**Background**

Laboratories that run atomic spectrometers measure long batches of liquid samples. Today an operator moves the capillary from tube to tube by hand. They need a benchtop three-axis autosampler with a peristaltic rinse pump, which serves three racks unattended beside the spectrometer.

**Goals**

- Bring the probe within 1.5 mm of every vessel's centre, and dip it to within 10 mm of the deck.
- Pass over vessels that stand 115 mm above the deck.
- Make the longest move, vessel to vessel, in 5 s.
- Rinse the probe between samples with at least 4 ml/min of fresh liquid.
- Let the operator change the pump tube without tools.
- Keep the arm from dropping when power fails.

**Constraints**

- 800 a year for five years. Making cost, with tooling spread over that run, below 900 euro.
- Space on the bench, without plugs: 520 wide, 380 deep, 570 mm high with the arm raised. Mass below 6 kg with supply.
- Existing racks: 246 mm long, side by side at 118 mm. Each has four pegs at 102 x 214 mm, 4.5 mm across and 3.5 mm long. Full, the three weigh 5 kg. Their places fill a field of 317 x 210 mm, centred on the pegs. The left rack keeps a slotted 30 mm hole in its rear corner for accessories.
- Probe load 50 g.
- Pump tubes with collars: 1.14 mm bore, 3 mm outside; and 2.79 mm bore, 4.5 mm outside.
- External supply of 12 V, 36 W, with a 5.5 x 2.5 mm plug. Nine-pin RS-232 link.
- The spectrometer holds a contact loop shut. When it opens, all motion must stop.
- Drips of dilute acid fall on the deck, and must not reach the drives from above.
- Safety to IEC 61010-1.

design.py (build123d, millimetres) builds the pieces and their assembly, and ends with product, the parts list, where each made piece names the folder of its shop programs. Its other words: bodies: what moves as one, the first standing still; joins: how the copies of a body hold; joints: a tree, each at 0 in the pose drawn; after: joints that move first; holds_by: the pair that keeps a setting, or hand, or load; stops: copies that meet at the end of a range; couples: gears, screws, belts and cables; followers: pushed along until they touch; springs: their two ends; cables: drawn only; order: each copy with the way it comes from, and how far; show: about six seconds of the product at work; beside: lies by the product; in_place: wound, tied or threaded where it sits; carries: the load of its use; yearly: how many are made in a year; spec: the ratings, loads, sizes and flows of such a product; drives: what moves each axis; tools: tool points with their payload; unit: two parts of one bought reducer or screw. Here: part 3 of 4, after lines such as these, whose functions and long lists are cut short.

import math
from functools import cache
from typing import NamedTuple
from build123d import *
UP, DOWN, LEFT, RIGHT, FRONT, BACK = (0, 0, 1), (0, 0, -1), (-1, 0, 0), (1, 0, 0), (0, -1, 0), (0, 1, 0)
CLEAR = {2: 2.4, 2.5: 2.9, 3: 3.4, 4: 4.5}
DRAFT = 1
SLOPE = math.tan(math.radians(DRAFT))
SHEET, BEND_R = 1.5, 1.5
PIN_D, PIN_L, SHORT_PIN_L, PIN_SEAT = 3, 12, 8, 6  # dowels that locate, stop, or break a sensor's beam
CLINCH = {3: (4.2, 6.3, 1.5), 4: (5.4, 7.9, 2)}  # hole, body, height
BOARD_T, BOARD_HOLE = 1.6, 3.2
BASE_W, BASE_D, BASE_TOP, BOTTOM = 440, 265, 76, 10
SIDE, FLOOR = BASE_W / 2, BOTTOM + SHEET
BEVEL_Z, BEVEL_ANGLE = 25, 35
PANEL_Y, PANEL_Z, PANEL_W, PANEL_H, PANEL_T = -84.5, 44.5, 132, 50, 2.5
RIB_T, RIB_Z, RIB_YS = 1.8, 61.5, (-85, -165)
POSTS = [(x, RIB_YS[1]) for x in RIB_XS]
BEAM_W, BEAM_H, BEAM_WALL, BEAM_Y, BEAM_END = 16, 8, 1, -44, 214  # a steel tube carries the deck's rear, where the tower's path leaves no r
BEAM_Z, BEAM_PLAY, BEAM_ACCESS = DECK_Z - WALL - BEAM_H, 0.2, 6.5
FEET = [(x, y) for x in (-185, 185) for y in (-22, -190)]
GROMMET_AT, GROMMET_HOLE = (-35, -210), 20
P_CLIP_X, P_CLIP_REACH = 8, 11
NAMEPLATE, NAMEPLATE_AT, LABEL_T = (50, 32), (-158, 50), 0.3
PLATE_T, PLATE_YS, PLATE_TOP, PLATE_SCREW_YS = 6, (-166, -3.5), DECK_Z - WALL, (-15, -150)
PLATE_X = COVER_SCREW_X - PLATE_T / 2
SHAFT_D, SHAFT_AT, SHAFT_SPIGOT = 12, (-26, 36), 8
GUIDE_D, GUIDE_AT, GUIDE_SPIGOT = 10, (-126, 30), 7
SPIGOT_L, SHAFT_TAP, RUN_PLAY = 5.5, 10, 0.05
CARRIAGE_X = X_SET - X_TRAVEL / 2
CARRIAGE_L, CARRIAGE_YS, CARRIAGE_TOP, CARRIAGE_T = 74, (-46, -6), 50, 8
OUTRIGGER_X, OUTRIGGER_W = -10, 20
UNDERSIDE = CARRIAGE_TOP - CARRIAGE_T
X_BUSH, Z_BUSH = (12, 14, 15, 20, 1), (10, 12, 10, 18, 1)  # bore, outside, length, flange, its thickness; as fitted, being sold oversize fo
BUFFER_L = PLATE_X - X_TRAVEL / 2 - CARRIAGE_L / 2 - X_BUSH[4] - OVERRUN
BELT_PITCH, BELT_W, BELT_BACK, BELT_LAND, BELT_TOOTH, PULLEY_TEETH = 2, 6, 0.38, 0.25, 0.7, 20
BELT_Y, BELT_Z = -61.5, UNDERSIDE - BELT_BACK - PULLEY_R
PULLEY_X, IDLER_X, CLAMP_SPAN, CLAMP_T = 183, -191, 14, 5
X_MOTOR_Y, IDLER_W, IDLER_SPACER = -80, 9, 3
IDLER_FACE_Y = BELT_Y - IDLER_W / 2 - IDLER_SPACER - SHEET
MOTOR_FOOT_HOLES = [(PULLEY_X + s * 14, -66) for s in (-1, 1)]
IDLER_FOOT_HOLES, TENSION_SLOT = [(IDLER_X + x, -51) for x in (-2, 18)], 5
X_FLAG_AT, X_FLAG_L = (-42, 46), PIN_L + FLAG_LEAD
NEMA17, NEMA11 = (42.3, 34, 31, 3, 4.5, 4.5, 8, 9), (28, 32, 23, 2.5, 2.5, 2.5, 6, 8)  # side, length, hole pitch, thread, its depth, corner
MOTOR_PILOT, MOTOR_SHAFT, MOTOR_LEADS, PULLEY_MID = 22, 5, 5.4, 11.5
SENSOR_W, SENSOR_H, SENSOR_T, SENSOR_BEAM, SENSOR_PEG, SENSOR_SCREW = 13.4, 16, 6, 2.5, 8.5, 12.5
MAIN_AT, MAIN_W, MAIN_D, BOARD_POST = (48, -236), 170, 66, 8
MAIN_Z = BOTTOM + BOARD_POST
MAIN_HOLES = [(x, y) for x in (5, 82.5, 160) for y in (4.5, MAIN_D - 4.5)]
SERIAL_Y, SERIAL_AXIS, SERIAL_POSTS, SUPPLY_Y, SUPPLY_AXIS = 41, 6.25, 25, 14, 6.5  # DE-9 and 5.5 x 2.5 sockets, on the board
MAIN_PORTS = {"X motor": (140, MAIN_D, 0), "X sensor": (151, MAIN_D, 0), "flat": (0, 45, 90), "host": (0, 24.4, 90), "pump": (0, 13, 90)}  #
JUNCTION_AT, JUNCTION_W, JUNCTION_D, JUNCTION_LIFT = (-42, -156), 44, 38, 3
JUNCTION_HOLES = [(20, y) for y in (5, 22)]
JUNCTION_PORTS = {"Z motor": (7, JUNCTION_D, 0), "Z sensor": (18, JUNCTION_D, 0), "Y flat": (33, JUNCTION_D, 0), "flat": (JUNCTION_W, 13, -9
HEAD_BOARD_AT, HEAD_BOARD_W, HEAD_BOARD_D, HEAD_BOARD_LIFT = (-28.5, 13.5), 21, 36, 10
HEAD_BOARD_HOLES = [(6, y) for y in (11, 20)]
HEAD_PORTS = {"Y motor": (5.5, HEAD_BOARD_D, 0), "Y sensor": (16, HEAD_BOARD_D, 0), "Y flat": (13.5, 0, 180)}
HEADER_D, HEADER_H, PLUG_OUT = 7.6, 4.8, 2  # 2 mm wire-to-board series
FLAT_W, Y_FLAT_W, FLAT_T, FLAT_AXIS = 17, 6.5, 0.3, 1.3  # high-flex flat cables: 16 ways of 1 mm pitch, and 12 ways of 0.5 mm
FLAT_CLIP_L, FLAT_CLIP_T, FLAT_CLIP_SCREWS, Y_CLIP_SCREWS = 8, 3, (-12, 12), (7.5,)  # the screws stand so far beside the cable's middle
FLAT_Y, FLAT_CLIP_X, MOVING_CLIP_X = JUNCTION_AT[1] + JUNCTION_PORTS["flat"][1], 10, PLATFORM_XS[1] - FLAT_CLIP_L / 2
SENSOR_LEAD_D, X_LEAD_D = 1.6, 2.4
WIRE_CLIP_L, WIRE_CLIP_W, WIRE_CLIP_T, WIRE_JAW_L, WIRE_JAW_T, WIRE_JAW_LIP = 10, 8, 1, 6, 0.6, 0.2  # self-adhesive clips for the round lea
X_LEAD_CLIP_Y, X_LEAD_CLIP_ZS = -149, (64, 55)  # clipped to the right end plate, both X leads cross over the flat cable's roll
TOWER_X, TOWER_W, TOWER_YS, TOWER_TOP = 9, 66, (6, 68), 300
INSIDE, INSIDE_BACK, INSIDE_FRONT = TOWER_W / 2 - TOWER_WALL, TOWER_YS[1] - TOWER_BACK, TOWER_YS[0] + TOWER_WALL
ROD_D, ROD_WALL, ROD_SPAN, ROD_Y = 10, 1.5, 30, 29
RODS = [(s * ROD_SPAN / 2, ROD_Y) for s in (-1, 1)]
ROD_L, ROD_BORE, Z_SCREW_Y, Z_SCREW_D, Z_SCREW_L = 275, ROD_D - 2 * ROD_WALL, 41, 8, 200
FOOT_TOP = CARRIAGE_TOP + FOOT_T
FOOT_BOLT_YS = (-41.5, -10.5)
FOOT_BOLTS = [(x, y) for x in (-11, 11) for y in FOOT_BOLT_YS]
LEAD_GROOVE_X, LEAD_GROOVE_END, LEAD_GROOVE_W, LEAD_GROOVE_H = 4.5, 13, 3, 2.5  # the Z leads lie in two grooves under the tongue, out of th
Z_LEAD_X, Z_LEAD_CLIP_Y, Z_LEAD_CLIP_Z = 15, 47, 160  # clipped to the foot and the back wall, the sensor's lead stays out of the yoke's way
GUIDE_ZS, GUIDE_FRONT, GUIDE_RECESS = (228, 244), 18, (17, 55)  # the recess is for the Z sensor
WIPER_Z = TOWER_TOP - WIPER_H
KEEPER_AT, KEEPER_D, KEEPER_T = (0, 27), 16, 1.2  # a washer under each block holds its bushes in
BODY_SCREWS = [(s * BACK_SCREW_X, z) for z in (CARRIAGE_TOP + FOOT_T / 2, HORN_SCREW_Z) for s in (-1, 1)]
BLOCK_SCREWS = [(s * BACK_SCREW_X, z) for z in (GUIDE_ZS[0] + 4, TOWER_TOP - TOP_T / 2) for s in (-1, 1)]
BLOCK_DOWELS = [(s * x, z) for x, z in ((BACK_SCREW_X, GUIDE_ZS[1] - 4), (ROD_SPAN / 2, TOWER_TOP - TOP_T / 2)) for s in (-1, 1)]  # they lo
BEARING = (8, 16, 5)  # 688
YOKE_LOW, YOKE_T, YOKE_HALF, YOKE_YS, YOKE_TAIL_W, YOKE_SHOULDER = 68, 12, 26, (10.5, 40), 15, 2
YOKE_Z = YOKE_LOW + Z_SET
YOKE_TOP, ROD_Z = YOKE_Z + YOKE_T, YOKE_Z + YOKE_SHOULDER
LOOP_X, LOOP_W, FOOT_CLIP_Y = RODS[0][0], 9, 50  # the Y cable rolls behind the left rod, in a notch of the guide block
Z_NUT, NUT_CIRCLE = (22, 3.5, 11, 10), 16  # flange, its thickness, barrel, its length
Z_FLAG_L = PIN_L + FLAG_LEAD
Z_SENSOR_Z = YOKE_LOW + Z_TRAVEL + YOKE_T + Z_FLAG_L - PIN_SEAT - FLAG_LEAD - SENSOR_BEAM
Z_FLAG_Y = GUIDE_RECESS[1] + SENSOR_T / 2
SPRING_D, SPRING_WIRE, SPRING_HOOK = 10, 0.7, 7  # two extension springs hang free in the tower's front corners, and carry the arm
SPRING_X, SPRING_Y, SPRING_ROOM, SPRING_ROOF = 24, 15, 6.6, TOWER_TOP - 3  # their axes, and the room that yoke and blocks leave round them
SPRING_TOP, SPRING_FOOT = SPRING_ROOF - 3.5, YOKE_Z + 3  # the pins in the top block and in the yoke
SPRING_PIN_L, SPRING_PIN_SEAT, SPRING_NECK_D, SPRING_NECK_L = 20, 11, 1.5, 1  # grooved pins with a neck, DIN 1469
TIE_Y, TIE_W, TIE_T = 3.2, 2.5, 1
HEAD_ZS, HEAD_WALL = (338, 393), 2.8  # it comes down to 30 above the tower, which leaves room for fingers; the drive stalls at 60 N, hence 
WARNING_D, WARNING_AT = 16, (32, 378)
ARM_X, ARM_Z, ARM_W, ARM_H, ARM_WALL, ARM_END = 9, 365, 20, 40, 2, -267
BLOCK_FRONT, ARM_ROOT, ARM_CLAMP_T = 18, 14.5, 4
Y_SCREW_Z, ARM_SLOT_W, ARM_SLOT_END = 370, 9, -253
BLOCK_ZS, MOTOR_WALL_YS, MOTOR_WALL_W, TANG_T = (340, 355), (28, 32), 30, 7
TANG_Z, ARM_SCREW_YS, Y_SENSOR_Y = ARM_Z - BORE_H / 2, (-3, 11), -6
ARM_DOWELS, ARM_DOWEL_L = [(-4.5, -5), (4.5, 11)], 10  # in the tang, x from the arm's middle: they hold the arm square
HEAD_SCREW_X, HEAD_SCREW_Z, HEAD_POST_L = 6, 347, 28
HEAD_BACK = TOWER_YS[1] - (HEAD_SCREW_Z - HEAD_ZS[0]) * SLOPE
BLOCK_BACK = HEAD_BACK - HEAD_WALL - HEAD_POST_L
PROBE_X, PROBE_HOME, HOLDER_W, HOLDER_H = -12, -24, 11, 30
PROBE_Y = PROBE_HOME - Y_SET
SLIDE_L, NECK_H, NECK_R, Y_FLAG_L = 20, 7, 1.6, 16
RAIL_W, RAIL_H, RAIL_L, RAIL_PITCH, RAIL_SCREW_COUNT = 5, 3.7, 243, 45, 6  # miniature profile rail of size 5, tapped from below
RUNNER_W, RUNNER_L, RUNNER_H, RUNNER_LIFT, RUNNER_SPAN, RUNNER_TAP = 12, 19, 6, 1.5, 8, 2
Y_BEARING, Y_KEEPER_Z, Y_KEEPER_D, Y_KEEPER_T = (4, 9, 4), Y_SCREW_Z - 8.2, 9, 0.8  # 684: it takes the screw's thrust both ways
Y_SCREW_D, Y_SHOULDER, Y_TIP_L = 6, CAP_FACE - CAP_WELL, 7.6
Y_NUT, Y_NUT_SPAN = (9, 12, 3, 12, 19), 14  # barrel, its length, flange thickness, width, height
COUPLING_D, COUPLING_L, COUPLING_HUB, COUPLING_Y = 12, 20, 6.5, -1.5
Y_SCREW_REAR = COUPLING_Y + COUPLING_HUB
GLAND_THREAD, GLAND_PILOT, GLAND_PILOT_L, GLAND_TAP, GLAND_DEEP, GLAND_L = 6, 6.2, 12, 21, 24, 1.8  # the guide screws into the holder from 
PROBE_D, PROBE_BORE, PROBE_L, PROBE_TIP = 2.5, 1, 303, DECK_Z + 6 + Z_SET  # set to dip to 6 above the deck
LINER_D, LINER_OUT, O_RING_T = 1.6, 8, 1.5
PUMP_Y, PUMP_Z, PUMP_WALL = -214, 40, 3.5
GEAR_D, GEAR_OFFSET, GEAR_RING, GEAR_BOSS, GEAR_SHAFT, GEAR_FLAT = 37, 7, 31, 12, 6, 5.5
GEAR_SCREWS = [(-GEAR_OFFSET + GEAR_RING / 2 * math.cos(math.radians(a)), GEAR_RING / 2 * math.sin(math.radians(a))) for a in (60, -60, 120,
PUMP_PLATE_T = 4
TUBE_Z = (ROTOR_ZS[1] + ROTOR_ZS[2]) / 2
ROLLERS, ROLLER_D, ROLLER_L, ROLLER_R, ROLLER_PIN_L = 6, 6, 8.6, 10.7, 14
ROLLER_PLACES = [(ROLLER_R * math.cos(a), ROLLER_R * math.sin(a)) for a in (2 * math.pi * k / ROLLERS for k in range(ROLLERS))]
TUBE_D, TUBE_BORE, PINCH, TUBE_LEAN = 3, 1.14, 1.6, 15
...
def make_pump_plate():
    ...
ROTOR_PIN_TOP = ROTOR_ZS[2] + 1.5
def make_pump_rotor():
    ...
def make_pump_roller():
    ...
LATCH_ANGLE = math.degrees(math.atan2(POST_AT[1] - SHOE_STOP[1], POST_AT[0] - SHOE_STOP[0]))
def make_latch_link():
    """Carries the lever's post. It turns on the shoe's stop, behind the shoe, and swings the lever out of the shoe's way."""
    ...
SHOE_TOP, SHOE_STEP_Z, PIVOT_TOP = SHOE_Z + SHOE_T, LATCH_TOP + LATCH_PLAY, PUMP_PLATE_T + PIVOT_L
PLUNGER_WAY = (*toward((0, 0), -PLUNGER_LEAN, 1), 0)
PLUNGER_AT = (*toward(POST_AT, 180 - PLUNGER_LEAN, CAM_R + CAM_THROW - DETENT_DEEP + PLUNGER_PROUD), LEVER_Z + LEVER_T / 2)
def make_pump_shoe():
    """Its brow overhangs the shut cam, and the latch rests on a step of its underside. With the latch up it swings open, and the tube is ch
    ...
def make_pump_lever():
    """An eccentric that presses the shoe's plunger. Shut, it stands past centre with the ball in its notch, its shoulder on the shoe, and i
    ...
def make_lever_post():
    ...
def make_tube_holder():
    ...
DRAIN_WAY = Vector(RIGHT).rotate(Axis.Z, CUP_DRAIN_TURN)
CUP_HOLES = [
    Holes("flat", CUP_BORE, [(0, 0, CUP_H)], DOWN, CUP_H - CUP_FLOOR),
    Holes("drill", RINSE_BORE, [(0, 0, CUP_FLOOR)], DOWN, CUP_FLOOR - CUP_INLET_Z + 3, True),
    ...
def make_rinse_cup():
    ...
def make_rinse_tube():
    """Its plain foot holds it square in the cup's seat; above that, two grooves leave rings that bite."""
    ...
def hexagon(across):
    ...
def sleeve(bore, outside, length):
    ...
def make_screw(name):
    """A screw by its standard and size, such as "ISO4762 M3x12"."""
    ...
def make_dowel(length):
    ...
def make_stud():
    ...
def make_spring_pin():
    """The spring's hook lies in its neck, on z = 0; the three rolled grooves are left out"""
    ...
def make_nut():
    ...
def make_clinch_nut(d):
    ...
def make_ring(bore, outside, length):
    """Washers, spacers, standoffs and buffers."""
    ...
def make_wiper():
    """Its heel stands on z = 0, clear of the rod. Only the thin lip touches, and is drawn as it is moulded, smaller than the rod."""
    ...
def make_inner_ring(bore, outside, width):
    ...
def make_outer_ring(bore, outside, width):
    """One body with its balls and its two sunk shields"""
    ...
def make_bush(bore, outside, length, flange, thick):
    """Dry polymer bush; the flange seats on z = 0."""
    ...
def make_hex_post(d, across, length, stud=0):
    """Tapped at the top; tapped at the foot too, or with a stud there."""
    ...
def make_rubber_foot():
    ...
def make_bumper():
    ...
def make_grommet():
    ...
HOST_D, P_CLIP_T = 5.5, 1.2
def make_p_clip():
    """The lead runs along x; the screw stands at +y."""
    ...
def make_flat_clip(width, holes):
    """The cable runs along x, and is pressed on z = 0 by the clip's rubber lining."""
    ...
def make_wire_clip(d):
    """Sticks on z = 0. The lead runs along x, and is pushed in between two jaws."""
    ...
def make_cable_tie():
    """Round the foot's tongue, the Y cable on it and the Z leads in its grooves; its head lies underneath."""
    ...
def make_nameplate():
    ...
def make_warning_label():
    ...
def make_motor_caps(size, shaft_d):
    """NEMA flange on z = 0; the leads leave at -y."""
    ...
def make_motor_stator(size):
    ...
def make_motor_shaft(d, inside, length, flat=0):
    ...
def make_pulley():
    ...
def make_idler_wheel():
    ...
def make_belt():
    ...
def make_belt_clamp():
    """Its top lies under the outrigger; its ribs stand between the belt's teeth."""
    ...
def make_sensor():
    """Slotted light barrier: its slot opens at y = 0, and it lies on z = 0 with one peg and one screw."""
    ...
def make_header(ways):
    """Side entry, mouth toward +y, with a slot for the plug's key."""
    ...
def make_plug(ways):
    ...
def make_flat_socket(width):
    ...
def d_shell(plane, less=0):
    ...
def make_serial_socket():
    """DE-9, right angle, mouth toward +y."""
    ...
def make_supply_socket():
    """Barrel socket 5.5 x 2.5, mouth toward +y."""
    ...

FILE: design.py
@cache
def make_z_nut():
    flange, thick, barrel, length = Z_NUT
    with BuildPart() as nut:
        add(turned([(Z_SCREW_D / 2 + 0.05, -thick), (flange / 2, -thick), (flange / 2, 0), (barrel / 2, 0), (barrel / 2, length), (Z_SCREW_D / 2 + 0.05, length)]))
        drill([Holes("drill", CLEAR[3], [(x, y - Z_SCREW_Y, 0) for x, y in NUT_SCREWS], DOWN, thick)])
    return nut.part


Y_SCREW_L = Y_SCREW_REAR - Y_SHOULDER
Y_JOURNAL_END, Y_SCREW_END = Y_SCREW_L + Y_BEARING[2] - 0.2, Y_SCREW_L + Y_TIP_L


@cache
def make_y_screw():
    """z runs forward from a spigot with a flat to a journal and an M3 tip; the rolled thread is left plain"""
    r, spigot, journal, hub = Y_SCREW_D / 2, MOTOR_SHAFT / 2, Y_BEARING[0] / 2, COUPLING_HUB + 1
    with BuildPart() as screw:
        add(turned([(0, 0), (spigot - 0.4, 0), (spigot, 0.4), (spigot, hub), (r, hub + 0.5), (r, Y_SCREW_L), (journal, Y_SCREW_L), (journal, Y_JOURNAL_END - 0.3), (journal - 0.3, Y_JOURNAL_END), (1.5, Y_JOURNAL_END), (1.5, Y_SCREW_END - 0.3), (1.2, Y_SCREW_END), (0, Y_SCREW_END)]))
        block((-r, r), (spigot - 0.5, r), (0, hub), Mode.SUBTRACT)
    return screw.part


@cache
def make_y_rail():
    """It lies on z = 0, along y; its ball tracks are left out"""
    with BuildPart() as rail:
        block((-RAIL_W / 2, RAIL_W / 2), (-RAIL_L / 2, RAIL_L / 2), (0, RAIL_H))
        drill([Holes("drill", 2.5, [(0, y, 0) for y in RAIL_HOLES], UP, RAIL_H)])
    return rail.part


@cache
def make_y_runner():
    with BuildPart() as runner:
        block((-RUNNER_W / 2, RUNNER_W / 2), (-RUNNER_L / 2, RUNNER_L / 2), (RUNNER_LIFT, RUNNER_H))
        Box(RAIL_W + 0.04, RUNNER_L, 2 * RAIL_H + 0.04, mode=Mode.SUBTRACT)
        drill([Holes("flat", 2, [(s * RUNNER_SPAN / 2, 0, RUNNER_H) for s in (-1, 1)], DOWN, RUNNER_TAP)])
    return runner.part


@cache
def make_y_nut():
    barrel, length, thick, wide, high = Y_NUT
    with BuildPart() as nut:
        extrude(oblong((-wide / 2, wide / 2), (-high / 2, high / 2), 3), thick, dir=UP)
        Cylinder(barrel / 2, length, align=(Align.CENTER, Align.CENTER, Align.MAX))
        drill([Holes("drill", Y_SCREW_D + 0.1, [(0, 0, thick)], DOWN, thick + length), Holes("drill", 2.4, [(0, s * Y_NUT_SPAN / 2, thick) for s in (-1, 1)], DOWN, thick)])
    return nut.part


COUPLING_SCREWS = (3, COUPLING_L - 3)


@cache
def make_coupling():
    """Between its hubs it is slit, so that it gives endwise and sideways; the slits are left out"""
    with BuildPart() as coupling:
        add(sleeve(MOTOR_SHAFT, COUPLING_D, COUPLING_L))
        drill([Holes("drill", 3, [(0, COUPLING_D / 2, z) for z in COUPLING_SCREWS], FRONT, COUPLING_D / 2)])
    return coupling.part


SPRING_ZS = (SPRING_FOOT - SPRING_NECK_D / 2, SPRING_TOP + SPRING_NECK_D / 2)  # inside the hooks


@cache
def make_spring():
    length, r = SPRING_ZS[1] - SPRING_ZS[0], SPRING_D / 2 - 0.75 * SPRING_WIRE
    centre = r - SPRING_WIRE / 2
    with BuildPart() as hook:
        with BuildLine(Plane.YZ) as path:
            Line((r, SPRING_HOOK + SPRING_WIRE), (r, centre))
            CenterArc((0, centre), r, 0, -180)
        with BuildSketch(Plane((0, r, SPRING_HOOK + SPRING_WIRE))):
            Circle(SPRING_WIRE / 2)
        sweep(path=path.line)
    with BuildPart() as spring:
        add(Pos(0, 0, SPRING_HOOK) * sleeve(SPRING_D - 2 * SPRING_WIRE, SPRING_D, length - 2 * SPRING_HOOK))
        add([hook.part, Pos(0, 0, length) * Rot(0, 180, 0) * hook.part])
    return spring.part


@cache
def make_probe():
    """A stiff tube; its liner stands out at the top, for the union of the spectrometer's own capillary."""
    r, liner, bore = PROBE_D / 2, LINER_D / 2, PROBE_BORE / 2
    return turned([(bore, 0), (liner, 0), (r, 1), (r, PROBE_L), (liner, PROBE_L), (liner, PROBE_L + LINER_OUT), (bore, PROBE_L + LINER_OUT)])


@cache
def make_o_ring():
    with BuildPart() as ring:
        Torus((PROBE_D + O_RING_T) / 2, O_RING_T / 2)
    return ring.part


@cache
def make_gear_motor():
    """Its face lies on z = 0, and the shaft stands off its middle."""
    end = -54.8
    with BuildPart() as motor:
        add(Pos(-GEAR_OFFSET, 0) * turned([(0, 0), (GEAR_D / 2, 0), (GEAR_D / 2, -24), (17.25, -24), (17.25, end, 2), (5, end), (5, end - 2.5), (0, end - 2.5)]))
        Cylinder(GEAR_BOSS / 2, 12)
        Cylinder(GEAR_SHAFT / 2 + 0.03, 12, mode=Mode.SUBTRACT)
        with Locations((-GEAR_OFFSET, 0)):
            with PolarLocations(GEAR_RING / 2, 6):
                Hole(1.5, 3)
        with Locations(*[(-GEAR_OFFSET, s * 11, end - 3) for s in (-1, 1)]):
            Box(3, 0.5, 6)
    return motor.part


@cache
def make_plunger():
    """Its mouth lies on z = 0; the spring and the rolled rim are left out"""
    r, bore = PLUNGER_D / 2, (PLUNGER_BALL + 0.05) / 2
    return turned([(0, -PLUNGER_L), (r, -PLUNGER_L), (r, 0), (bore, 0), (bore, 0.5 - PLUNGER_L), (0, 0.5 - PLUNGER_L)])


@cache
def make_plunger_ball():
    with BuildPart() as ball:
        with Locations((0, 0, PLUNGER_PROUD - PLUNGER_BALL / 2)):
            Sphere(PLUNGER_BALL / 2)
    return ball.part


def on_tube(side, x):
    """Where a leg of the pump tube passes x, and the way that it leaves."""
    lean = math.radians(TUBE_LEAN)
    return Vector(x, side * (TUBE_R / math.cos(lean) + x * math.tan(lean)), TUBE_Z), Vector(-math.cos(lean), -side * math.sin(lean), 0)


TUBE_END, COLLAR_X = HOLDER_X - 8, HOLDER_X - COLLAR_D / 2 * math.sin(math.radians(TUBE_LEAN))


@cache
def make_pump_tube():
    leave = -TUBE_R * math.sin(math.radians(TUBE_LEAN))
    (top, way), bottom = on_tube(1, TUBE_END), on_tube(-1, TUBE_END)[0]
    with BuildPart() as tube:
        with BuildLine() as path:
            Line(top, on_tube(1, leave)[0])
            ThreePointArc(on_tube(1, leave)[0], (TUBE_R, 0, TUBE_Z), on_tube(-1, leave)[0])
            Line(on_tube(-1, leave)[0], bottom)
        with BuildSketch(Plane(top, z_dir=way)):
            Circle(TUBE_D / 2)
            Circle(TUBE_BORE / 2, mode=Mode.SUBTRACT)
        sweep(path=path.line)
    return tube.part


@cache
def make_nipple(barb, bore):
    """Barbed at +z; its thread, at -z, is sealed with PTFE tape."""
    r, tail = NIPPLE_D / 2, barb / 2
    with BuildPart() as nipple:
        extrude(hexagon(7), NIPPLE_HEX_L, dir=UP)
        add(turned([(0, -NIPPLE_D), (r - 0.4, -NIPPLE_D), (r, 0.4 - NIPPLE_D), (r, 1), (tail - 0.2, 1), (tail - 0.2, 5.5), (tail, 5.5), (tail - 0.4, 9), (0, 9)]))
        Cylinder(bore / 2, 20, mode=Mode.SUBTRACT)
    return nipple.part


def hose(corners, d, bore, bend):
    with BuildPart() as part:
        with BuildLine() as path:
            FilletPolyline(*corners, radius=bend)
        with BuildSketch(Plane(corners[0], z_dir=Vector(corners[1]) - Vector(corners[0]))):
            Circle(d / 2)
            Circle(bore / 2, mode=Mode.SUBTRACT)
        sweep(path=path.line)
    return part.part


@cache
def make_inlet_hose():
    return hose([(CUP_D / 2 + NIPPLE_HEX_L, 0, CUP_INLET_Z), (HOSE_TOP[0], 0, CUP_INLET_Z), HOSE_TOP], HOSE_D, HOSE_BORE, HOSE_BEND)


@cache
def make_drain_hose():
    on_nipple = [(*toward((0, 0), CUP_TURN + CUP_DRAIN_TURN, CUP_D / 2 + far), CUP_DRAIN_Z) for far in (NIPPLE_HEX_L, 20)]
    return hose(on_nipple + level(DRAIN_RUN, DRAIN_HOSE_D / 2), DRAIN_HOSE_D, DRAIN_HOSE_BORE, DRAIN_BEND)


@cache
def make_hose_connector():
    """A barb for the hose, which ends at z = 0, a collar, and a male Luer cone."""
    tip, root = LUER_TIP / 2, (LUER_TIP + LUER_TAPER * LUER_L) / 2
    return turned([(0.9, -6), (1.3, -6), (1.65, -3), (1.5, -3), (1.5, 0), (2.2, 0), (2.2, 2), (6, 2), (6, 5, 0.8), (root, 5), (tip, 5 + LUER_L), (0.9, 5 + LUER_L)])


@cache
def make_tube_adapter():
    """A barb for the pump tube, which ends at z = 0, and a female Luer cone that takes a hose connector."""
    floor, top = (LUER_TIP - 0.2) / 2, LUER_L + 1.5
    return turned([(0.45, -5), (0.55, -5), (0.8, -2.5), (0.65, -2.5), (0.65, 0), (3, 0), (3, top - 1), (LUER_LUGS / 2, top - 1), (LUER_LUGS / 2, top), (floor + LUER_TAPER * LUER_L / 2, top), (floor, 1.5), (0.45, 1.5)])


def parting(case, plane):
    """The groove of a seam, where the plane cuts a case."""
    edge = (plane.to_local_coords(case) & Face.make_rect(1000, 1000)).face().outer_wire()
    ring = Face(edge.offset_2d(PARTING_DEEP), [edge.offset_2d(-PARTING_DEEP)])
    return plane.location * Pos(0, 0, -PARTING_W / 2) * Solid.extrude(ring, (0, 0, PARTING_W))

@cache
def make_supply():
    """It stands on a long side; the cord leaves at -x, and the mains inlet is at +x."""
    (length, thick, high), corner = BRICK, BRICK_CHAMFER
    face, bevel = -thick / 2, (corner - thick) / 2
    vents = [(face, corner + VENT_L / 2, 90), (bevel, corner / 2, -45), (face, high - corner - VENT_L / 2, 90), (bevel, high - corner / 2, 45)]
    with BuildPart() as brick:
        block((-length / 2, length / 2), (-thick / 2, thick / 2), (0, high))
        chamfer(brick.edges().filter_by(Axis.X), corner)
        fillet(brick.faces().filter_by(Axis.X).edges(), 3)
        add([parting(brick.part, plane) for plane in (Plane.XZ, Plane.YZ.offset(BRICK_BAND_X))], mode=Mode.SUBTRACT)
        with Locations(*[Location((BRICK_BAND_X - (k + 1) * VENT_PITCH, y, z), (lean, 0, 0)) for k in range(VENTS) for y, z, lean in vents]):
            Box(VENT_W, VENT_L + 1, 2 * VENT_DEEP, mode=Mode.SUBTRACT)
        with Locations((BRICK_LABEL_X, face, high / 2)):
            Box(BRICK_LABEL[0], 2 * LABEL_T, BRICK_LABEL[1], mode=Mode.SUBTRACT)
        add(facing((-length / 2, 0, high / 2), LEFT) * turned([(0, 0), (5, 0), (3, 10), (0, 10)]))
        with BuildSketch(Plane.YZ.offset(length / 2)):
            with Locations((0, 18)):
                SlotOverall(20, 11, rotation=90)
        extrude(amount=-10, mode=Mode.SUBTRACT)
    return brick.part


@cache
def make_supply_plug():
    return turned([(0, 0), (2.5, 0), (4.5, 10), (4.5, 24), (2.75, 24), (2.75, 33.5), (1.25, 33.5), (1.25, 25), (0, 25)])


@cache
def make_serial_plug():
    """DE-9 in a hood of two shells, with their screws in wells; the lead enters at the origin, and the mouth is at +z."""
    wells = [facing((x, s * 7.5, z), (0, s, 0)) for x, z in ((-5, 7), (5, 7), (0, 24)) for s in (-1, 1)]
    with BuildPart() as plug:
        extrude(outline(both_sides([(9, 0, 2), (9, 19), (15.5, 25), (15.5, 36, 1)]), Plane.XZ), 7.5, both=True)
        add(parting(plug.part, Plane.XZ), mode=Mode.SUBTRACT)
        extrude(d_shell(Plane.XY.offset(35)), 7)
        with Locations(*wells):
            Cylinder(2.2, 3, mode=Mode.SUBTRACT)
            add(turned([(0, -1.5), (1.8, -1.5), (1.8, -0.2, 0.6), (0, -0.2)]))
            Box(0.6, 3.8, 1.6, mode=Mode.SUBTRACT)
        with Locations(*[(s * SERIAL_POSTS / 2, 0, 38) for s in (-1, 1)]):
            Cylinder(1.5, 4)
    return plug.part


@cache
def make_host_plug():
    """The lead enters at the origin, and the mouth is at +z."""
    with BuildPart() as plug:
        extrude(outline(both_sides([(5, 0, 2), (8, 18), (20, 32, 4), (20, 62, 1)]), Plane.XZ), 7, both=True)
        extrude(oblong((-13, 13), (-4, 4), 2, Plane.XY.offset(62)), 6)
    return plug.part


# ================================================================ places
TOWER, CARRIAGE = Pos(TOWER_X, 0), Pos(CARRIAGE_X, 0)
MAIN = Pos(*MAIN_AT, MAIN_Z)
JUNCTION = CARRIAGE * Pos(*JUNCTION_AT, CARRIAGE_TOP + JUNCTION_LIFT)
HEAD_BOARD = TOWER * Pos(*HEAD_BOARD_AT, BLOCK_ZS[1] + HEAD_BOARD_LIFT)
PORTS = {(name, key): at * Pos(x, y, BOARD_T) * Rot(0, 0, turn) for name, at, ports in (("main", MAIN, MAIN_PORTS), ("junction", JUNCTION, JUNCTION_PORTS), ("head", HEAD_BOARD, HEAD_PORTS)) for key, (x, y, turn) in ports.items()}
MOTOR_PORTS = [PORTS["main", "X motor"], PORTS["junction", "Z motor"], PORTS["head", "Y motor"]]
SENSOR_PORTS = [PORTS["main", "X sensor"], PORTS["junction", "Z sensor"], PORTS["head", "Y sensor"]]
X_MOTOR = facing((PULLEY_X, X_MOTOR_Y, BELT_Z), BACK, RIGHT)
PULLEY = facing((PULLEY_X, BELT_Y - PULLEY_MID, BELT_Z), BACK, LEFT)
IDLER = facing((IDLER_X, BELT_Y - IDLER_W / 2, BELT_Z), BACK, RIGHT)
Z_MOTOR = TOWER * Pos(0, Z_SCREW_Y, CARRIAGE_TOP)
Y_MOTOR = TOWER * facing((ARM_X, MOTOR_WALL_YS[1], Y_SCREW_Z), FRONT, DOWN)
COUPLING = TOWER * facing((ARM_X, COUPLING_Y, Y_SCREW_Z), BACK, DOWN)  # its screws face the arm's slot
ARM_CLAMP = TOWER * Pos(ARM_X, 0, ARM_BOTTOM - ARM_CLAMP_T)
SENSORS = [
    facing((PLATE_X, X_SENSOR_Y, X_FLAG_AT[1]), LEFT, DOWN),
    TOWER * facing((0, GUIDE_RECESS[1], Z_SENSOR_Z), BACK, LEFT),
    TOWER * Pos(ARM_X, Y_SENSOR_Y, TANG_Z + TANG_T),
]
FLAT_CLIPS = [Pos(FLAT_CLIP_X, FLAT_Y, FLOOR), CARRIAGE * Pos(MOVING_CLIP_X, FLAT_Y, CARRIAGE_TOP)]
Y_CLIPS = [TOWER * facing((LOOP_X, FOOT_CLIP_Y, FOOT_TOP), UP, BACK), TOWER * facing((LOOP_X, YOKE_YS[1], YOKE_Z + YOKE_T / 2), BACK, DOWN)]
X_LEAD_CLIP, X_SENSOR_CLIP = (facing((PLATE_X, X_LEAD_CLIP_Y, z), LEFT, BACK) for z in X_LEAD_CLIP_ZS)
Z_LEAD_CLIPS = [TOWER * facing((Z_LEAD_X, Z_LEAD_CLIP_Y, FOOT_TOP), UP, BACK), TOWER * facing((Z_LEAD_X, INSIDE_BACK, Z_LEAD_CLIP_Z), FRONT, UP)]
Y_THRUST = TOWER * facing((ARM_X, Y_SHOULDER, Y_SCREW_Z), FRONT)
PLUNGER = PUMP * facing(PLUNGER_AT, PLUNGER_WAY)
GEAR_MOTOR = PUMP * Pos(0, 0, -PUMP_WALL)
CUP = Pos(CUP_AT) * Rot(0, 0, CUP_TURN)
SUPPLY = Pos(BRICK_AT) * Rot(0, 0, BRICK_TURN)
SUPPLY_PLUG = SUPPLY * facing((BRICK[0] / 2 - 14, BRICK[1] / 2 + 6, 4.5), LEFT)
SERIAL_PLUGS = [facing((-313, -435, 7.5), (0.96, -0.28, 0), (0.28, 0.96, 0)), facing((-244, -380, 38), (0.96, -0.28, 0), UP)]
HOST_PLUG = facing((-354, -220, 7), (-0.8, 0.6, 0), (0.6, 0.8, 0))
HOSE_ENDS = [CUP * Pos(HOSE_TOP), facing((12, -563, 6), (0.8, -0.6, 0)), facing((76, -628, 6), (-0.8, -0.6, 0))]
TUBE_TAILS = [facing((x, y, LUER_LUGS / 2), BACK) for x, y in ((-250, -92), (-240, -88))]
SPARE_COLLAR = (-247, -112, COLLAR_D / 2)  # the tube's third stop, on its upper tail, lies on the bench
DRAFTED = math.cos(math.radians(DRAFT)), math.sin(math.radians(DRAFT))

# Set screws, and all screws of the drives, the tower and the pump, take medium thread lock; in or through plastics, a nylon patch.
SCREWS = {
    "Foot screw": "ISO7380 M4x8",
    "Post screw": "ISO7380 M4x8",
    "Clip screw": "ISO7380 M4x6",
    "Shaft screw": "ISO7380 M4x8",
    "Plate screw": "ISO7380 M3x8",
    "Beam screw": "ISO7380 M3x8",
    "Bracket screw": "ISO7380 M3x5",
    "X motor screw": "ISO4762 M3x5",
    "Pulley screw": "ISO4026 M3x5",
    "Idler screw": "ISO7380 M3x16",
    "Sensor screw": "ISO7380 M3x12",
    "Board screw": "ISO7380 M3x6",
    "Cover screw": "ISO7045 M3x10",
    "Slider screw": "ISO4762 M3x16",
    "Clamp screw": "ISO4762 M3x12",
    "Junction screw": "ISO7380 M3x10",
    "Tower bolt": "ISO4762 M4x10",
    "Z motor screw": "ISO10642 M3x12",
    "Body screw": "ISO10642 M3x10",
    "Block screw": "ISO7380 M3x10",
    "Cable clip screw": "ISO7380 M3x8",
    "Front screw": "ISO7380 M3x8",
    "Keeper screw": "ISO7380 M4x10",
    "Z nut screw": "ISO7380 M3x10",
    "Rod screw": "ISO4026 M4x6",
    "Y motor screw": "ISO4762 M2.5x6",  # the motor's holes are 2.5 deep
    "Coupling screw": "ISO4026 M3x3",
    "Arm screw": "ISO7380 M3x12",
    "Cap screw": "ISO10642 M2.5x10",
    "Rail screw": "ISO10642 M2.5x5",
    "Runner screw": "ISO4762 M2x8",
    "Y keeper screw": "ISO7380 M3x6",
    "Head screw": "ISO7380 M3x8",
    "Y nut screw": "TAPPING 2.2x9.5",
    "Y flag": f"ISO4026 M3x{Y_FLAG_L}",
    "Pump screw": "ISO10642 M3x10",  # the gearbox allows 3 of depth
    "Holder screw": "ISO7045 M3x12",
    "Stop screw": "ISO4762 M3x16",
    "Pivot screw": "ISO7380 M3x16",
    "Rotor screw": "ISO4026 M3x4",
}


def screws(name, places, way, at=Location()):
    """Copies of one screw, their heads toward way."""
    return [at * facing(place, way) * make_screw(SCREWS[name]) for place in places]


if __name__ == "__main__":
    assembly = Compound(children=[
        Pos(0, 0, BOTTOM) * make_chassis(),  # Chassis-1
        Location() * make_top_cover(),  # Top cover-1
        facing((-SIDE, PANEL_Y, PANEL_Z), LEFT, FRONT) * make_side_panel(),  # Side panel-1
        facing((NAMEPLATE_AT[0], -BASE_D + (NAMEPLATE_AT[1] - BEVEL_Z) * SLOPE, NAMEPLATE_AT[1]), (0, -DRAFTED[0], DRAFTED[1]), RIGHT) * make_nameplate(),  # Nameplate-1
        *screws("Cover screw", level(COVER_SCREWS, COVER_WELL_Z), UP),  # Cover screw
        *[Pos(*at, FLOOR) * make_clinch_nut(4) for at in FEET],  # Clinch nut M4
        facing((*P_CLIP_SCREW, BOTTOM), DOWN) * make_clinch_nut(4),  # Clinch nut M4
        *[facing((*at, BOTTOM), DOWN) * make_clinch_nut(3) for at in FLOOR_NUTS],  # Clinch nut M3
        facing((IDLER_X, IDLER_FACE_Y, BELT_Z), FRONT) * make_clinch_nut(3),  # Clinch nut M3
        *[Pos(*at, BOTTOM) * make_ring(3, CLINCH[3][0], BOARD_POST) for at in BOARD_POSTS],  # Board post
        *[Pos(*at, BOTTOM) * make_rubber_foot() for at in FEET],  # Rubber foot
        *screws("Foot screw", level(FEET, BOTTOM - 2.8), DOWN),  # Foot screw
        *[Pos(*at, FLOOR) * make_hex_post(4, 7, RIB_Z - FLOOR) for at in POSTS],  # Deck post
        *screws("Post screw", level(POSTS, BOTTOM), DOWN),  # Post screw
        Pos(*GROMMET_AT, BOTTOM) * make_grommet(),  # Grommet-1
        Pos(P_CLIP_X, GROMMET_AT[1], FLOOR) * make_p_clip(),  # Lead clip-1
        *screws("Clip screw", [(*P_CLIP_SCREW, FLOOR + 2 * P_CLIP_T)], UP),  # Clip screw
        *[at * make_flat_clip(FLAT_W, FLAT_CLIP_SCREWS) for at in FLAT_CLIPS],  # Flat cable clip
        *[at * make_flat_clip(Y_FLAT_W, Y_CLIP_SCREWS) for at in Y_CLIPS],  # Y cable clip
        *[screw for at in FLAT_CLIPS for screw in screws("Cable clip screw", [(0, y, FLAT_CLIP_T) for y in FLAT_CLIP_SCREWS], UP, at)],  # Cable clip screw
        *[screw for at in Y_CLIPS for screw in screws("Cable clip screw", [(0, y, FLAT_CLIP_T) for y in Y_CLIP_SCREWS], UP, at)],  # Cable clip screw
        *[facing((x, 0, 0), RIGHT, BACK) * make_end_plate() for x in (-PLATE_X - PLATE_T, PLATE_X)],  # End plate
        X_LEAD_CLIP * make_wire_clip(X_LEAD_D),  # Motor lead clip-1
        *[at * make_wire_clip(SENSOR_LEAD_D) for at in (X_SENSOR_CLIP, *Z_LEAD_CLIPS)],  # Sensor lead clip
        *screws("Plate screw", level(PLATE_SCREWS, BOTTOM), DOWN),  # Plate screw
        Location() * make_deck_beam(),  # Deck beam-1
        *screws("Beam screw", level(BEAM_SCREWS, BEAM_Z + BEAM_WALL), UP),  # Beam screw
        facing((0, *SHAFT_AT), RIGHT) * make_x_shaft(),  # X shaft-1
        facing((0, *GUIDE_AT), RIGHT) * make_guide_shaft(),  # Guide shaft-1
        *[facing((s * (PLATE_X + PLATE_T), *at), (s, 0, 0)) * make_ring(4.3, 12, 1) for s in (-1, 1) for at in (SHAFT_AT, GUIDE_AT)],  # Shaft washer
        *[screw for s in (-1, 1) for screw in screws("Shaft screw", [(s * (PLATE_X + PLATE_T + 1), *at) for at in (SHAFT_AT, GUIDE_AT)], (s, 0, 0))],  # Shaft screw
        *[facing((s * PLATE_X, *SHAFT_AT), (-s, 0, 0)) * make_ring(SHAFT_D - 0.2, 20, BUFFER_L) for s in (-1, 1)],  # X buffer
        Pos(PULLEY_X, X_MOTOR_Y, FLOOR) * make_motor_bracket(),  # Motor bracket-1
        Pos(IDLER_X, IDLER_FACE_Y, FLOOR) * make_idler_bracket(),  # Idler bracket-1
        *screws("Bracket screw", level(MOTOR_FOOT_HOLES + IDLER_FOOT_HOLES, FLOOR + SHEET), UP),  # Bracket screw
        X_MOTOR * make_motor_caps(NEMA17, MOTOR_SHAFT),  # X motor-1
        X_MOTOR * make_motor_stator(NEMA17),  # X motor stator-1
        X_MOTOR * Rot(0, 0, 180) * make_motor_shaft(MOTOR_SHAFT, 6.8, 24, 15),  # X motor shaft-1
        *screws("X motor screw", level(square((0, 0), NEMA17[2]), SHEET), UP, X_MOTOR),  # X motor screw
        PULLEY * make_pulley(),  # Pulley-1
        *screws("Pulley screw", [(0, MOTOR_SHAFT / 2 + 4.5, 3.5)], BACK, PULLEY),  # Pulley screw
        *screws("Pulley screw", [(MOTOR_SHAFT / 2 + 5, 0, 3.5)], RIGHT, PULLEY),  # Pulley screw
        IDLER * Pos(0, 0, -IDLER_SPACER) * make_ring(3.2, 6, IDLER_SPACER),  # Idler spacer-1
        IDLER * make_ring(3.05, 6, IDLER_W),  # Idler hub-1
        IDLER * make_idler_wheel(),  # Idler wheel-1
        *screws("Idler screw", [(0, 0, IDLER_W)], UP, IDLER),  # Idler screw
        facing((IDLER_X, BELT_Y + BELT_W / 2, BELT_Z), FRONT, RIGHT) * make_belt(),  # Belt-1
        *[at * make_sensor() for at in SENSORS],  # Home sensor
        *[screw for at in SENSORS for screw in screws("Sensor screw", [(0, SENSOR_SCREW, SENSOR_T)], UP, at)],  # Sensor screw
        MAIN * make_main_board(),  # Main board-1
        *screws("Board screw", level(MAIN_HOLES, BOARD_T), UP, MAIN),  # Board screw
        *screws("Board screw", level(HEAD_BOARD_HOLES, BOARD_T), UP, HEAD_BOARD),  # Board screw
        MAIN * Pos(MAIN_W, SERIAL_Y, BOARD_T) * Rot(0, 0, -90) * make_serial_socket(),  # Serial socket-1
        *[facing((SIDE, MAIN_AT[1] + SERIAL_Y + s * SERIAL_POSTS / 2, MAIN_Z + BOARD_T + SERIAL_AXIS), RIGHT) * make_hex_post(3, 5, 5, 6) for s in (-1, 1)],  # Jack post
        MAIN * Pos(MAIN_W, SUPPLY_Y, BOARD_T) * Rot(0, 0, -90) * make_supply_socket(),  # Supply socket-1
        *[PORTS[name, "flat"] * make_flat_socket(FLAT_W) for name in ("main", "junction")],  # Flat cable socket
        *[PORTS[name, "Y flat"] * make_flat_socket(Y_FLAT_W) for name in ("junction", "head")],  # Y cable socket
        *[at * make_header(4) for at in MOTOR_PORTS],  # Motor header
        *[at * make_plug(4) for at in MOTOR_PORTS],  # Motor plug
        *[at * make_header(3) for at in SENSOR_PORTS],  # Sensor header
        *[at * make_plug(3) for at in SENSOR_PORTS],  # Sensor plug
        PORTS["main", "pump"] * make_header(2),  # Pump header-1
        PORTS["main", "pump"] * make_plug(2),  # Pump plug-1
        PORTS["main", "host"] * make_header(6),  # Host header-1
        PORTS["main", "host"] * make_plug(6),  # Host lead plug-1
        CARRIAGE * make_x_carriage(),  # X carriage-1
        *[CARRIAGE * facing((s * CARRIAGE_L / 2, *SHAFT_AT), (s, 0, 0)) * make_bush(*X_BUSH) for s in (-1, 1)],  # X bush
        CARRIAGE * facing((CARRIAGE_L / 2 - PIN_SEAT, *X_FLAG_AT), RIGHT) * make_dowel(X_FLAG_L),  # X flag-1
        *[TOWER * Pos(0, y, CARRIAGE_TOP - PIN_SEAT) * make_dowel(PIN_L) for y in FOOT_BOLT_YS],  # Locating dowel
        CARRIAGE * Pos(OUTRIGGER_X, 0) * make_guide_slider(),  # Guide slider-1
        *screws("Slider screw", level(SLIDER_SCREWS, CARRIAGE_TOP), UP, CARRIAGE),  # Slider screw
        CARRIAGE * Pos(OUTRIGGER_X, BELT_Y, UNDERSIDE) * make_belt_clamp(),  # Belt clamp-1
        *screws("Clamp screw", level(CLAMP_SCREWS, CARRIAGE_TOP), UP, CARRIAGE),  # Clamp screw
        JUNCTION * make_junction_board(),  # Junction board-1
        *[CARRIAGE * Pos(*at, CARRIAGE_TOP) * make_ring(3.2, 6, JUNCTION_LIFT) for at in JUNCTION_SCREWS],  # Junction spacer
        *screws("Junction screw", level(JUNCTION_HOLES, BOARD_T), UP, JUNCTION),  # Junction screw
        TOWER * make_tower_foot(),  # Tower foot-1
        *screws("Tower bolt", level(FOOT_BOLTS, FOOT_TOP - 4), UP, TOWER),  # Tower bolt
        TOWER * Pos(0, TIE_Y) * make_cable_tie(),  # Cable tie-1
        TOWER * make_tower_body(),  # Tower body-1
        *screws("Body screw", [(x, TOWER_YS[1], z) for x, z in BODY_SCREWS], BACK, TOWER),  # Body screw
        *screws("Block screw", [(x, TOWER_YS[1], z) for x, z in BLOCK_SCREWS], BACK, TOWER),  # Block screw
        *[TOWER * facing((x, TOWER_YS[1], z), FRONT) * make_dowel(SHORT_PIN_L) for x, z in BLOCK_DOWELS],  # Block dowel
        TOWER * make_tower_front(),  # Tower front-1
        *screws("Front screw", [(x, TOWER_YS[0], z) for x, z in FRONT_SCREWS], FRONT, TOWER),  # Front screw
        Z_MOTOR * make_motor_caps(NEMA17, Z_SCREW_D),  # Z motor-1
        Z_MOTOR * make_motor_stator(NEMA17),  # Z motor stator-1
        Z_MOTOR * make_motor_shaft(Z_SCREW_D, 6.8, Z_SCREW_L),  # Z screw-1
        *screws("Z motor screw", level(Z_MOTOR_SCREWS, FOOT_TOP), UP, TOWER),  # Z motor screw
        TOWER * Pos(0, ROD_Y - 5, FOOT_TOP) * make_bumper(),  # Lower buffer-1
        TOWER * make_guide_block(),  # Guide block-1
        TOWER * make_top_block(),  # Top block-1
        *[TOWER * facing((*at, z + Z_BUSH[4]), DOWN) * make_bush(*Z_BUSH) for z in (GUIDE_ZS[0], TOP_BLOCK_Z) for at in RODS],  # Z bush
        *[TOWER * facing((*KEEPER_AT, z), DOWN) * make_ring(4.3, KEEPER_D, KEEPER_T) for z in (GUIDE_ZS[0], TOP_BLOCK_Z)],  # Keeper washer
        *screws("Keeper screw", [(*KEEPER_AT, z - KEEPER_T) for z in (GUIDE_ZS[0], TOP_BLOCK_Z)], DOWN, TOWER),  # Keeper screw
        *[TOWER * Pos(*at, WIPER_Z) * make_wiper() for at in RODS],  # Wiper
        TOWER * Pos(0, Z_SCREW_Y, GUIDE_ZS[0]) * make_outer_ring(*BEARING),  # Z bearing outer ring-1
        TOWER * Pos(0, Z_SCREW_Y, GUIDE_ZS[0]) * make_inner_ring(*BEARING),  # Z bearing inner ring-1
        *[TOWER * facing((s * SPRING_X, SPRING_Y, z), (s, 0, 0)) * make_spring_pin() for z in (SPRING_TOP, SPRING_FOOT) for s in (-1, 1)],  # Spring pin
        *[TOWER * Pos(s * SPRING_X, SPRING_Y, SPRING_ZS[0]) * make_spring() for s in (-1, 1)],  # Balance spring
        TOWER * make_yoke(),  # Yoke-1
        TOWER * Pos(0, Z_SCREW_Y, YOKE_Z) * make_z_nut(),  # Z nut-1
        *screws("Z nut screw", level(NUT_SCREWS, YOKE_Z - Z_NUT[1]), DOWN, TOWER),  # Z nut screw
        TOWER * Pos(0, Z_FLAG_Y, YOKE_TOP - PIN_SEAT) * make_dowel(Z_FLAG_L),  # Z flag-1
        *[TOWER * Pos(*at, ROD_Z) * make_lift_rod() for at in RODS],  # Lift rod
        *[TOWER * Pos(*at, YOKE_TOP) * make_ring(ROD_D - 0.2, 13, 2) for at in RODS],  # Upper buffer
        *[screw for z in (YOKE_SET_Z, HEAD_SET_Z) for s in (-1, 1) for screw in screws("Rod screw", [(s * ((ROD_SPAN + ROD_D - RUN_PLAY) / 2 + 6), ROD_Y, z)], (s, 0, 0), TOWER)],  # Rod screw
        TOWER * make_head_block(),  # Head block-1
        *[TOWER * Pos(at) * make_hex_post(3, 5.5, HEAD_BOARD_LIFT, 6) for at in HEAD_BOARD_POSTS],  # Head board post
        HEAD_BOARD * make_head_board(),  # Head board-1
        Y_MOTOR * make_motor_caps(NEMA11, MOTOR_SHAFT),  # Y motor-1
        Y_MOTOR * make_motor_stator(NEMA11),  # Y motor stator-1
        Y_MOTOR * Rot(0, 0, 180) * make_motor_shaft(MOTOR_SHAFT, 4.8, 20, 15),  # Y motor shaft-1
        *screws("Y motor screw", [(x, MOTOR_WALL_YS[0], z) for x, z in Y_MOTOR_SCREWS], FRONT, TOWER),  # Y motor screw
        COUPLING * make_coupling(),  # Coupling-1
        *screws("Coupling screw", [(0, MOTOR_SHAFT / 2 + 2.5, z) for z in COUPLING_SCREWS], BACK, COUPLING),  # Coupling screw
        TOWER * facing((ARM_X, Y_SCREW_REAR, Y_SCREW_Z), FRONT, UP) * make_y_screw(),  # Y screw-1
        *[TOWER * facing((s * HEAD_SCREW_X, BLOCK_BACK, HEAD_SCREW_Z), BACK) * make_hex_post(3, 5.5, HEAD_POST_L, 6) for s in (-1, 1)],  # Head post
        TOWER * make_head_cover(),  # Head cover-1
        *screws("Head screw", [(s * HEAD_SCREW_X, HEAD_BACK, HEAD_SCREW_Z) for s in (-1, 1)], BACK, TOWER),  # Head screw
        TOWER * facing((-TOWER_W / 2 + (WARNING_AT[1] - HEAD_ZS[0]) * SLOPE, *WARNING_AT), (-DRAFTED[0], 0, DRAFTED[1])) * make_warning_label(),  # Warning label-1
        TOWER * make_arm(),  # Arm-1
        ARM_CLAMP * make_arm_clamp(),  # Arm clamp-1
        *screws("Arm screw", ARM_SCREWS, DOWN, ARM_CLAMP),  # Arm screw
        *[TOWER * Pos(ARM_X + x, y, TANG_Z + PIN_SEAT - ARM_DOWEL_L) * make_dowel(ARM_DOWEL_L) for x, y in ARM_DOWELS],  # Arm dowel
        TOWER * make_arm_cap(),  # Arm cap-1
        *screws("Cap screw", level(CAP_SCREWS, ARM_BOTTOM), DOWN, TOWER),  # Cap screw
        TOWER * Pos(ARM_X, RAIL_Y, TANG_Z) * make_y_rail(),  # Y rail-1
        *screws("Rail screw", level(RAIL_SCREWS, ARM_BOTTOM), DOWN, TOWER),  # Rail screw
        TOWER * Pos(ARM_X, RUNNER_Y, TANG_Z) * make_y_runner(),  # Y runner-1
        *screws("Runner screw", level(RUNNER_SCREWS, RUNNER_SCREW_Z), UP, TOWER),  # Runner screw
        Y_THRUST * make_outer_ring(*Y_BEARING),  # Y bearing outer ring-1
        Y_THRUST * make_inner_ring(*Y_BEARING),  # Y bearing inner ring-1
        Y_THRUST * Pos(0, 0, Y_BEARING[2]) * make_nut(),  # Y bearing nut-1
        TOWER * facing((ARM_X, Y_SHOULDER, Y_KEEPER_Z), BACK) * make_ring(3.2, Y_KEEPER_D, Y_KEEPER_T),  # Y keeper washer-1
        *screws("Y keeper screw", [(ARM_X, Y_SHOULDER + Y_KEEPER_T, Y_KEEPER_Z)], BACK, TOWER),  # Y keeper screw
        TOWER * make_probe_carriage(),  # Probe carriage-1
        TOWER * facing((ARM_X, SLIDE_REAR, Y_SCREW_Z), BACK, RIGHT) * make_y_nut(),  # Y nut-1
        *screws("Y nut screw", [(x, y + Y_NUT[2], z) for x, y, z in Y_NUT_SCREWS], BACK, TOWER),  # Y nut screw
        *screws("Y flag", [(ARM_X, SLIDE_REAR + Y_FLAG_OUT, Y_FLAG_Z)], BACK, TOWER),  # Y flag
        TOWER * Pos(GLAND_AT) * make_probe_guide(),  # Probe guide-1
        TOWER * Pos(PROBE_X, PROBE_Y, PROBE_TIP) * make_probe(),  # Probe-1
        TOWER * Pos(GLAND_AT) * Pos(0, 0, GLAND_DEEP - GLAND_L / 2) * make_o_ring(),  # Probe O-ring-1

        GEAR_MOTOR * make_gear_motor(),  # Pump motor-1
        GEAR_MOTOR * make_motor_shaft(GEAR_SHAFT, 5.9, 21, 12),  # Pump motor shaft-1
        PUMP * make_pump_plate(),  # Pump plate-1
        *screws("Pump screw", level(GEAR_SCREWS[:2], PUMP_PLATE_T), UP, PUMP),  # Pump screw
        PUMP * Pos(0, 0, PUMP_PLATE_T) * make_tube_holder(),  # Tube holder-1
        *screws("Holder screw", level(GEAR_SCREWS[2:], PUMP_PLATE_T + TUBE_HOLDER_T), UP, PUMP),  # Holder screw
        PUMP * make_pump_rotor(),  # Pump rotor-1
        *screws("Rotor screw", [(0, GEAR_FLAT - GEAR_SHAFT / 2 + 4, TUBE_Z)], BACK, PUMP),  # Rotor screw
        *[PUMP * Pos(*at, TUBE_Z - ROLLER_L / 2) * make_pump_roller() for at in ROLLER_PLACES],  # Pump roller
        *[PUMP * Pos(*at, ROTOR_PIN_TOP - ROLLER_PIN_L) * make_dowel(ROLLER_PIN_L) for at in ROLLER_PLACES],  # Roller pin
        PUMP * make_pump_shoe(),  # Pump shoe-1
        PUMP * Pos(*SHOE_PIVOT, PUMP_PLATE_T) * make_ring(3.2, PIVOT_D, PIVOT_L),  # Shoe pivot-1
        *screws("Pivot screw", [(*SHOE_PIVOT, PIVOT_TOP)], UP, PUMP),  # Pivot screw
        PUMP * Pos(SHOE_PIN) * make_dowel(SHORT_PIN_L),  # Shoe pin-1
        PLUNGER * make_plunger(),  # Shoe plunger-1
        PLUNGER * make_plunger_ball(),  # Plunger ball-1
        PUMP * Pos(*SHOE_STOP, PUMP_PLATE_T) * make_ring(3.2, PIVOT_D, LATCH_T + LATCH_PLAY),  # Latch pivot-1
        PUMP * Pos(*SHOE_STOP, PUMP_PLATE_T) * Rot(0, 0, LATCH_ANGLE) * make_latch_link(),  # Latch link-1
        PUMP * Pos(*SHOE_STOP, SHOE_STEP_Z) * make_ring(3.2, SHOE_STOP_D, SHOE_STOP_L),  # Shoe stop-1
        *screws("Stop screw", [(*SHOE_STOP, SHOE_STEP_Z + SHOE_STOP_L)], UP, PUMP),  # Stop screw
        PUMP * make_pump_lever(),  # Pump lever-1
        PUMP * Pos(*POST_AT, LATCH_TOP) * make_lever_post(),  # Lever post-1
        PUMP * Pos(*POST_AT, LATCH_TOP) * make_ring(5.3, POST_HEAD, POST_RING_L),  # Lever spacer-1
        PUMP * Pos(*POST_AT, LATCH_TOP + STUD_OUT) * make_stud(),  # Lever stud-1
        PUMP * make_pump_tube(),  # Pump tube-1
        *[PUMP * facing(*on_tube(s, COLLAR_X)) * make_ring(TUBE_D + 0.04, COLLAR_D, COLLAR_L) for s in (1, -1)],  # Tube collar
        facing(SPARE_COLLAR, (-0.18, 0.98, 0)) * Pos(0, 0, -COLLAR_L / 2) * make_ring(TUBE_D + 0.04, COLLAR_D, COLLAR_L),  # Tube collar
        CUP * make_rinse_cup(),  # Rinse cup-1
        CUP * make_rinse_tube(),  # Rinse tube-1
        CUP * facing(CUP_HOLES[3].places[0], RIGHT) * make_nipple(3.3, 1.7),  # Inlet nipple-1
        CUP * facing(CUP_HOLES[4].places[0], DRAIN_WAY) * make_nipple(5, 2.8),  # Drain nipple-1
        CUP * make_inlet_hose(),  # Inlet hose-1
        Pos(CUP_AT) * make_drain_hose(),  # Drain hose-1
        *[at * make_hose_connector() for at in HOSE_ENDS],  # Hose connector
        *[at * make_tube_adapter() for at in TUBE_TAILS],  # Tube adapter
        SUPPLY * make_supply(),  # Power supply-1
        SUPPLY_PLUG * make_supply_plug(),  # Supply plug-1
        *[at * make_serial_plug() for at in SERIAL_PLUGS],  # Serial plug
        HOST_PLUG * make_host_plug(),  # Spectrometer plug-1
    ])


# ================================================================ leads and hoses
def point(at, *local):
    return tuple((at * Pos(*local)).position)


def lead(d, finish, radius, *legs):
    """A cable along straight legs with round corners; each leg is a body and its corners, and a corner's fourth number is a radius of its own."""
    corners = [(body, Vector(c[:3])) for body, *places in legs for c in places]
    radii = [c[3] if len(c) > 3 else radius for _, *places in legs for c in places]
    ways = [(b - a).normalized() for (_, a), (_, b) in zip(corners, corners[1:])]
    through = [(*corners[0], ways[0])]
    for (body, corner), r, before, after in zip(corners[1:], radii[1:], ways, ways[1:]):
        setback = r * math.tan(math.radians(before.get_angle(after)) / 2)
        through += [(body, corner - before * setback, before), (body, corner + after * setback, after)]
    through.append((*corners[-1], ways[-1]))
    through = [p for p, last in zip(through, [None, *through]) if not last or (p[1] - last[1]).length > 0.5]
    return {"d": d, "finish": finish, "through": [[body, [round(v, 2) for v in at], [round(v, 3) for v in way]] for body, at, way in through]}


def lying(d, finish, places, start, end):
    """A cable that lies in free curves on the bench."""
    places = [Vector(p) for p in places]
    ways = [Vector(start), *[(b - a).normalized() + (c - b).normalized() for a, b, c in zip(places, places[1:], places[2:])], Vector(end)]
    return {"d": d, "finish": finish, "through": [["base", [round(v, 2) for v in at], [round(v, 3) for v in way.normalized()]] for at, way in zip(places, ways)]}


def coil(centre, radius, start, turns, zs):
    """Loose clockwise turns, from the angle start."""
    steps = round(8 * turns)
    swell = [radius + 5 * math.sin(0.55 * k) for k in range(steps + 1)]
    return [(centre[0] + r * math.cos(math.radians(start - 45 * k)), centre[1] + r * math.sin(math.radians(start - 45 * k)), zs[0] + (zs[1] - zs[0]) * k / steps) for k, r in enumerate(swell)]


def from_plug(board_name, key, run=10, side=0):
    return [point(PORTS[board_name, key], side, PLUG_OUT + y, 2.5) for y in (0, run)]


def motor_leads(at, size, run):
    return [point(at, 0, -size[0] / 2 - y, MOTOR_LEADS - size[1]) for y in (run, -1.9)]


def sensor_lead(at, run):
    return [point(at, 0, SENSOR_H + y, SENSOR_T / 2) for y in (run, 0)]


def in_clip(at, d, run=8):
    return [point(at, s * run, 0, WIRE_CLIP_T + d / 2) for s in (-1, 1)]


def in_tower(*places):
    return [(*point(TOWER, *p[:3]), *p[3:]) for p in places]


def in_socket(board_name, key):
    return point(PORTS[board_name, key], 0, -3, FLAT_AXIS)


OVER_FOOT, IN_GROOVE, LOOP_TOP, FLAT_TURN, FOLD_X, FOLD_R = FOOT_TOP + 1.4, CARRIAGE_TOP + 1.3, 172, 120, -20, 1.5


def x_cable():
    """Between its two clips it rolls on a radius of 19. Its two folds at 45 degrees, on the floor, are drawn as corners"""
    start, end, low, high = in_socket("main", "flat"), in_socket("junction", "flat"), FLOOR + FLAT_T / 2, CARRIAGE_TOP + FLAT_T / 2
    roll, clip = (high - low) / 2, CARRIAGE_X + MOVING_CLIP_X - FLAT_CLIP_L / 2
    floor = [start, (2, *start[1:]), (FOLD_X + FLAT_W / 2, start[1], low), (FOLD_X, start[1], low, FOLD_R), (FOLD_X, FLAT_Y, low, FOLD_R), (FLAT_TURN, FLAT_Y, low, roll), (FLAT_TURN, FLAT_Y, high, roll)]
    return lead(FLAT_T, "white plastic", 3, ("base", *floor), ("tower", (clip - 2, FLAT_Y, high), (clip - 6, FLAT_Y, end[2]), end))


def y_cable():
    """Over the foot and up the tower's back wall; between its two clips it rolls on a radius of 12. Then under the yoke and up the left rod, which its bare ends pass.
    It lies in one plane, with both rows of contacts on the same side: pin 1 of the junction board meets pin 12 of the head board."""
    start, end, flat, back, front = in_socket("junction", "Y flat"), in_socket("head", "Y flat"), FOOT_TOP + FLAT_T / 2, INSIDE_BACK - FLAT_T, YOKE_YS[1] + FLAT_T / 2
    roll, turn, under, nose = (back - front) / 2, (front - ROD_Y) / 2, BLOCK_ZS[1] + 6, HEAD_BOARD_AT[1] - 3.3
    tower = [(-85, start[2], 20), (-65, flat, 20), (back, flat, 5), (back, LOOP_TOP, roll), (front, LOOP_TOP, roll)]
    arm = [(front, YOKE_Z - turn, turn), (ROD_Y, YOKE_Z - turn, turn), (ROD_Y, under), (nose, under), (nose, end[2])]
    return lead(FLAT_T, "white plastic", 3, ("tower", start, *in_tower(*[(LOOP_X, *p) for p in tower])), ("arm", *in_tower(*[(LOOP_X, *p) for p in arm]), end))


def over_roll(key, clip, d):
    """From the main board up the right end plate, and through a clip above the flat cable."""
    start, held = from_plug("main", key, 8), in_clip(clip, d)
    return [*start, (held[0][0], start[1][1], held[0][2]), held[1]]


def z_sensor_lead():
    """Under the foot's tongue, up through its slot, and behind the right rod up the back wall."""
    on_foot, on_wall = (in_clip(at, SENSOR_LEAD_D) for at in Z_LEAD_CLIPS)
    under = in_tower((-18, -92, IN_GROOVE), (LEAD_GROOVE_X, -56, IN_GROOVE), (LEAD_GROOVE_X, 5, IN_GROOVE), (LEAD_GROOVE_X, LEAD_GROOVE_END, OVER_FOOT))
    end = sensor_lead(SENSORS[1], 8)
    riser = [(*on_wall[0][:2], z) for z in (on_foot[0][2], end[0][2])]
    return lead(SENSOR_LEAD_D, "grey plastic", 5.5, ("tower", *from_plug("junction", "Z sensor", 12), *under, on_foot[0], *riser, *end))


def pump_wire(side, colour):
    """Its slack lies on the floor, so that the top cover can be stood beside the base with the pump plugged in."""
    low = FLOOR + 1.3 + 0.65 * side
    slack = [(15, -232, low), (-140, -232, low), (-140, -214, low), (-60, -214, low), (-60, -184, low), (-105, -184, low)]
    return lead(1.3, colour, 8, ("base", *from_plug("main", "pump", 14, side), *slack, *[point(GEAR_MOTOR, -GEAR_OFFSET, 11 * side, z) for z in (-82, -60.8)]))


def round_brick(turns):
    x, y = BRICK[0] / 2 + 7, BRICK[1] / 2 + 6
    lap = [(-x + 12, -y), (x - 12, -y), (x, -y + 12), (x, y - 12), (x - 12, y), (-x + 12, y), (-x, y - 12), (-x, -y + 12)]
    return [point(SUPPLY, *at, 42 + 0.5 * k - 0.08 * at[0]) for k, at in enumerate(lap * turns)]
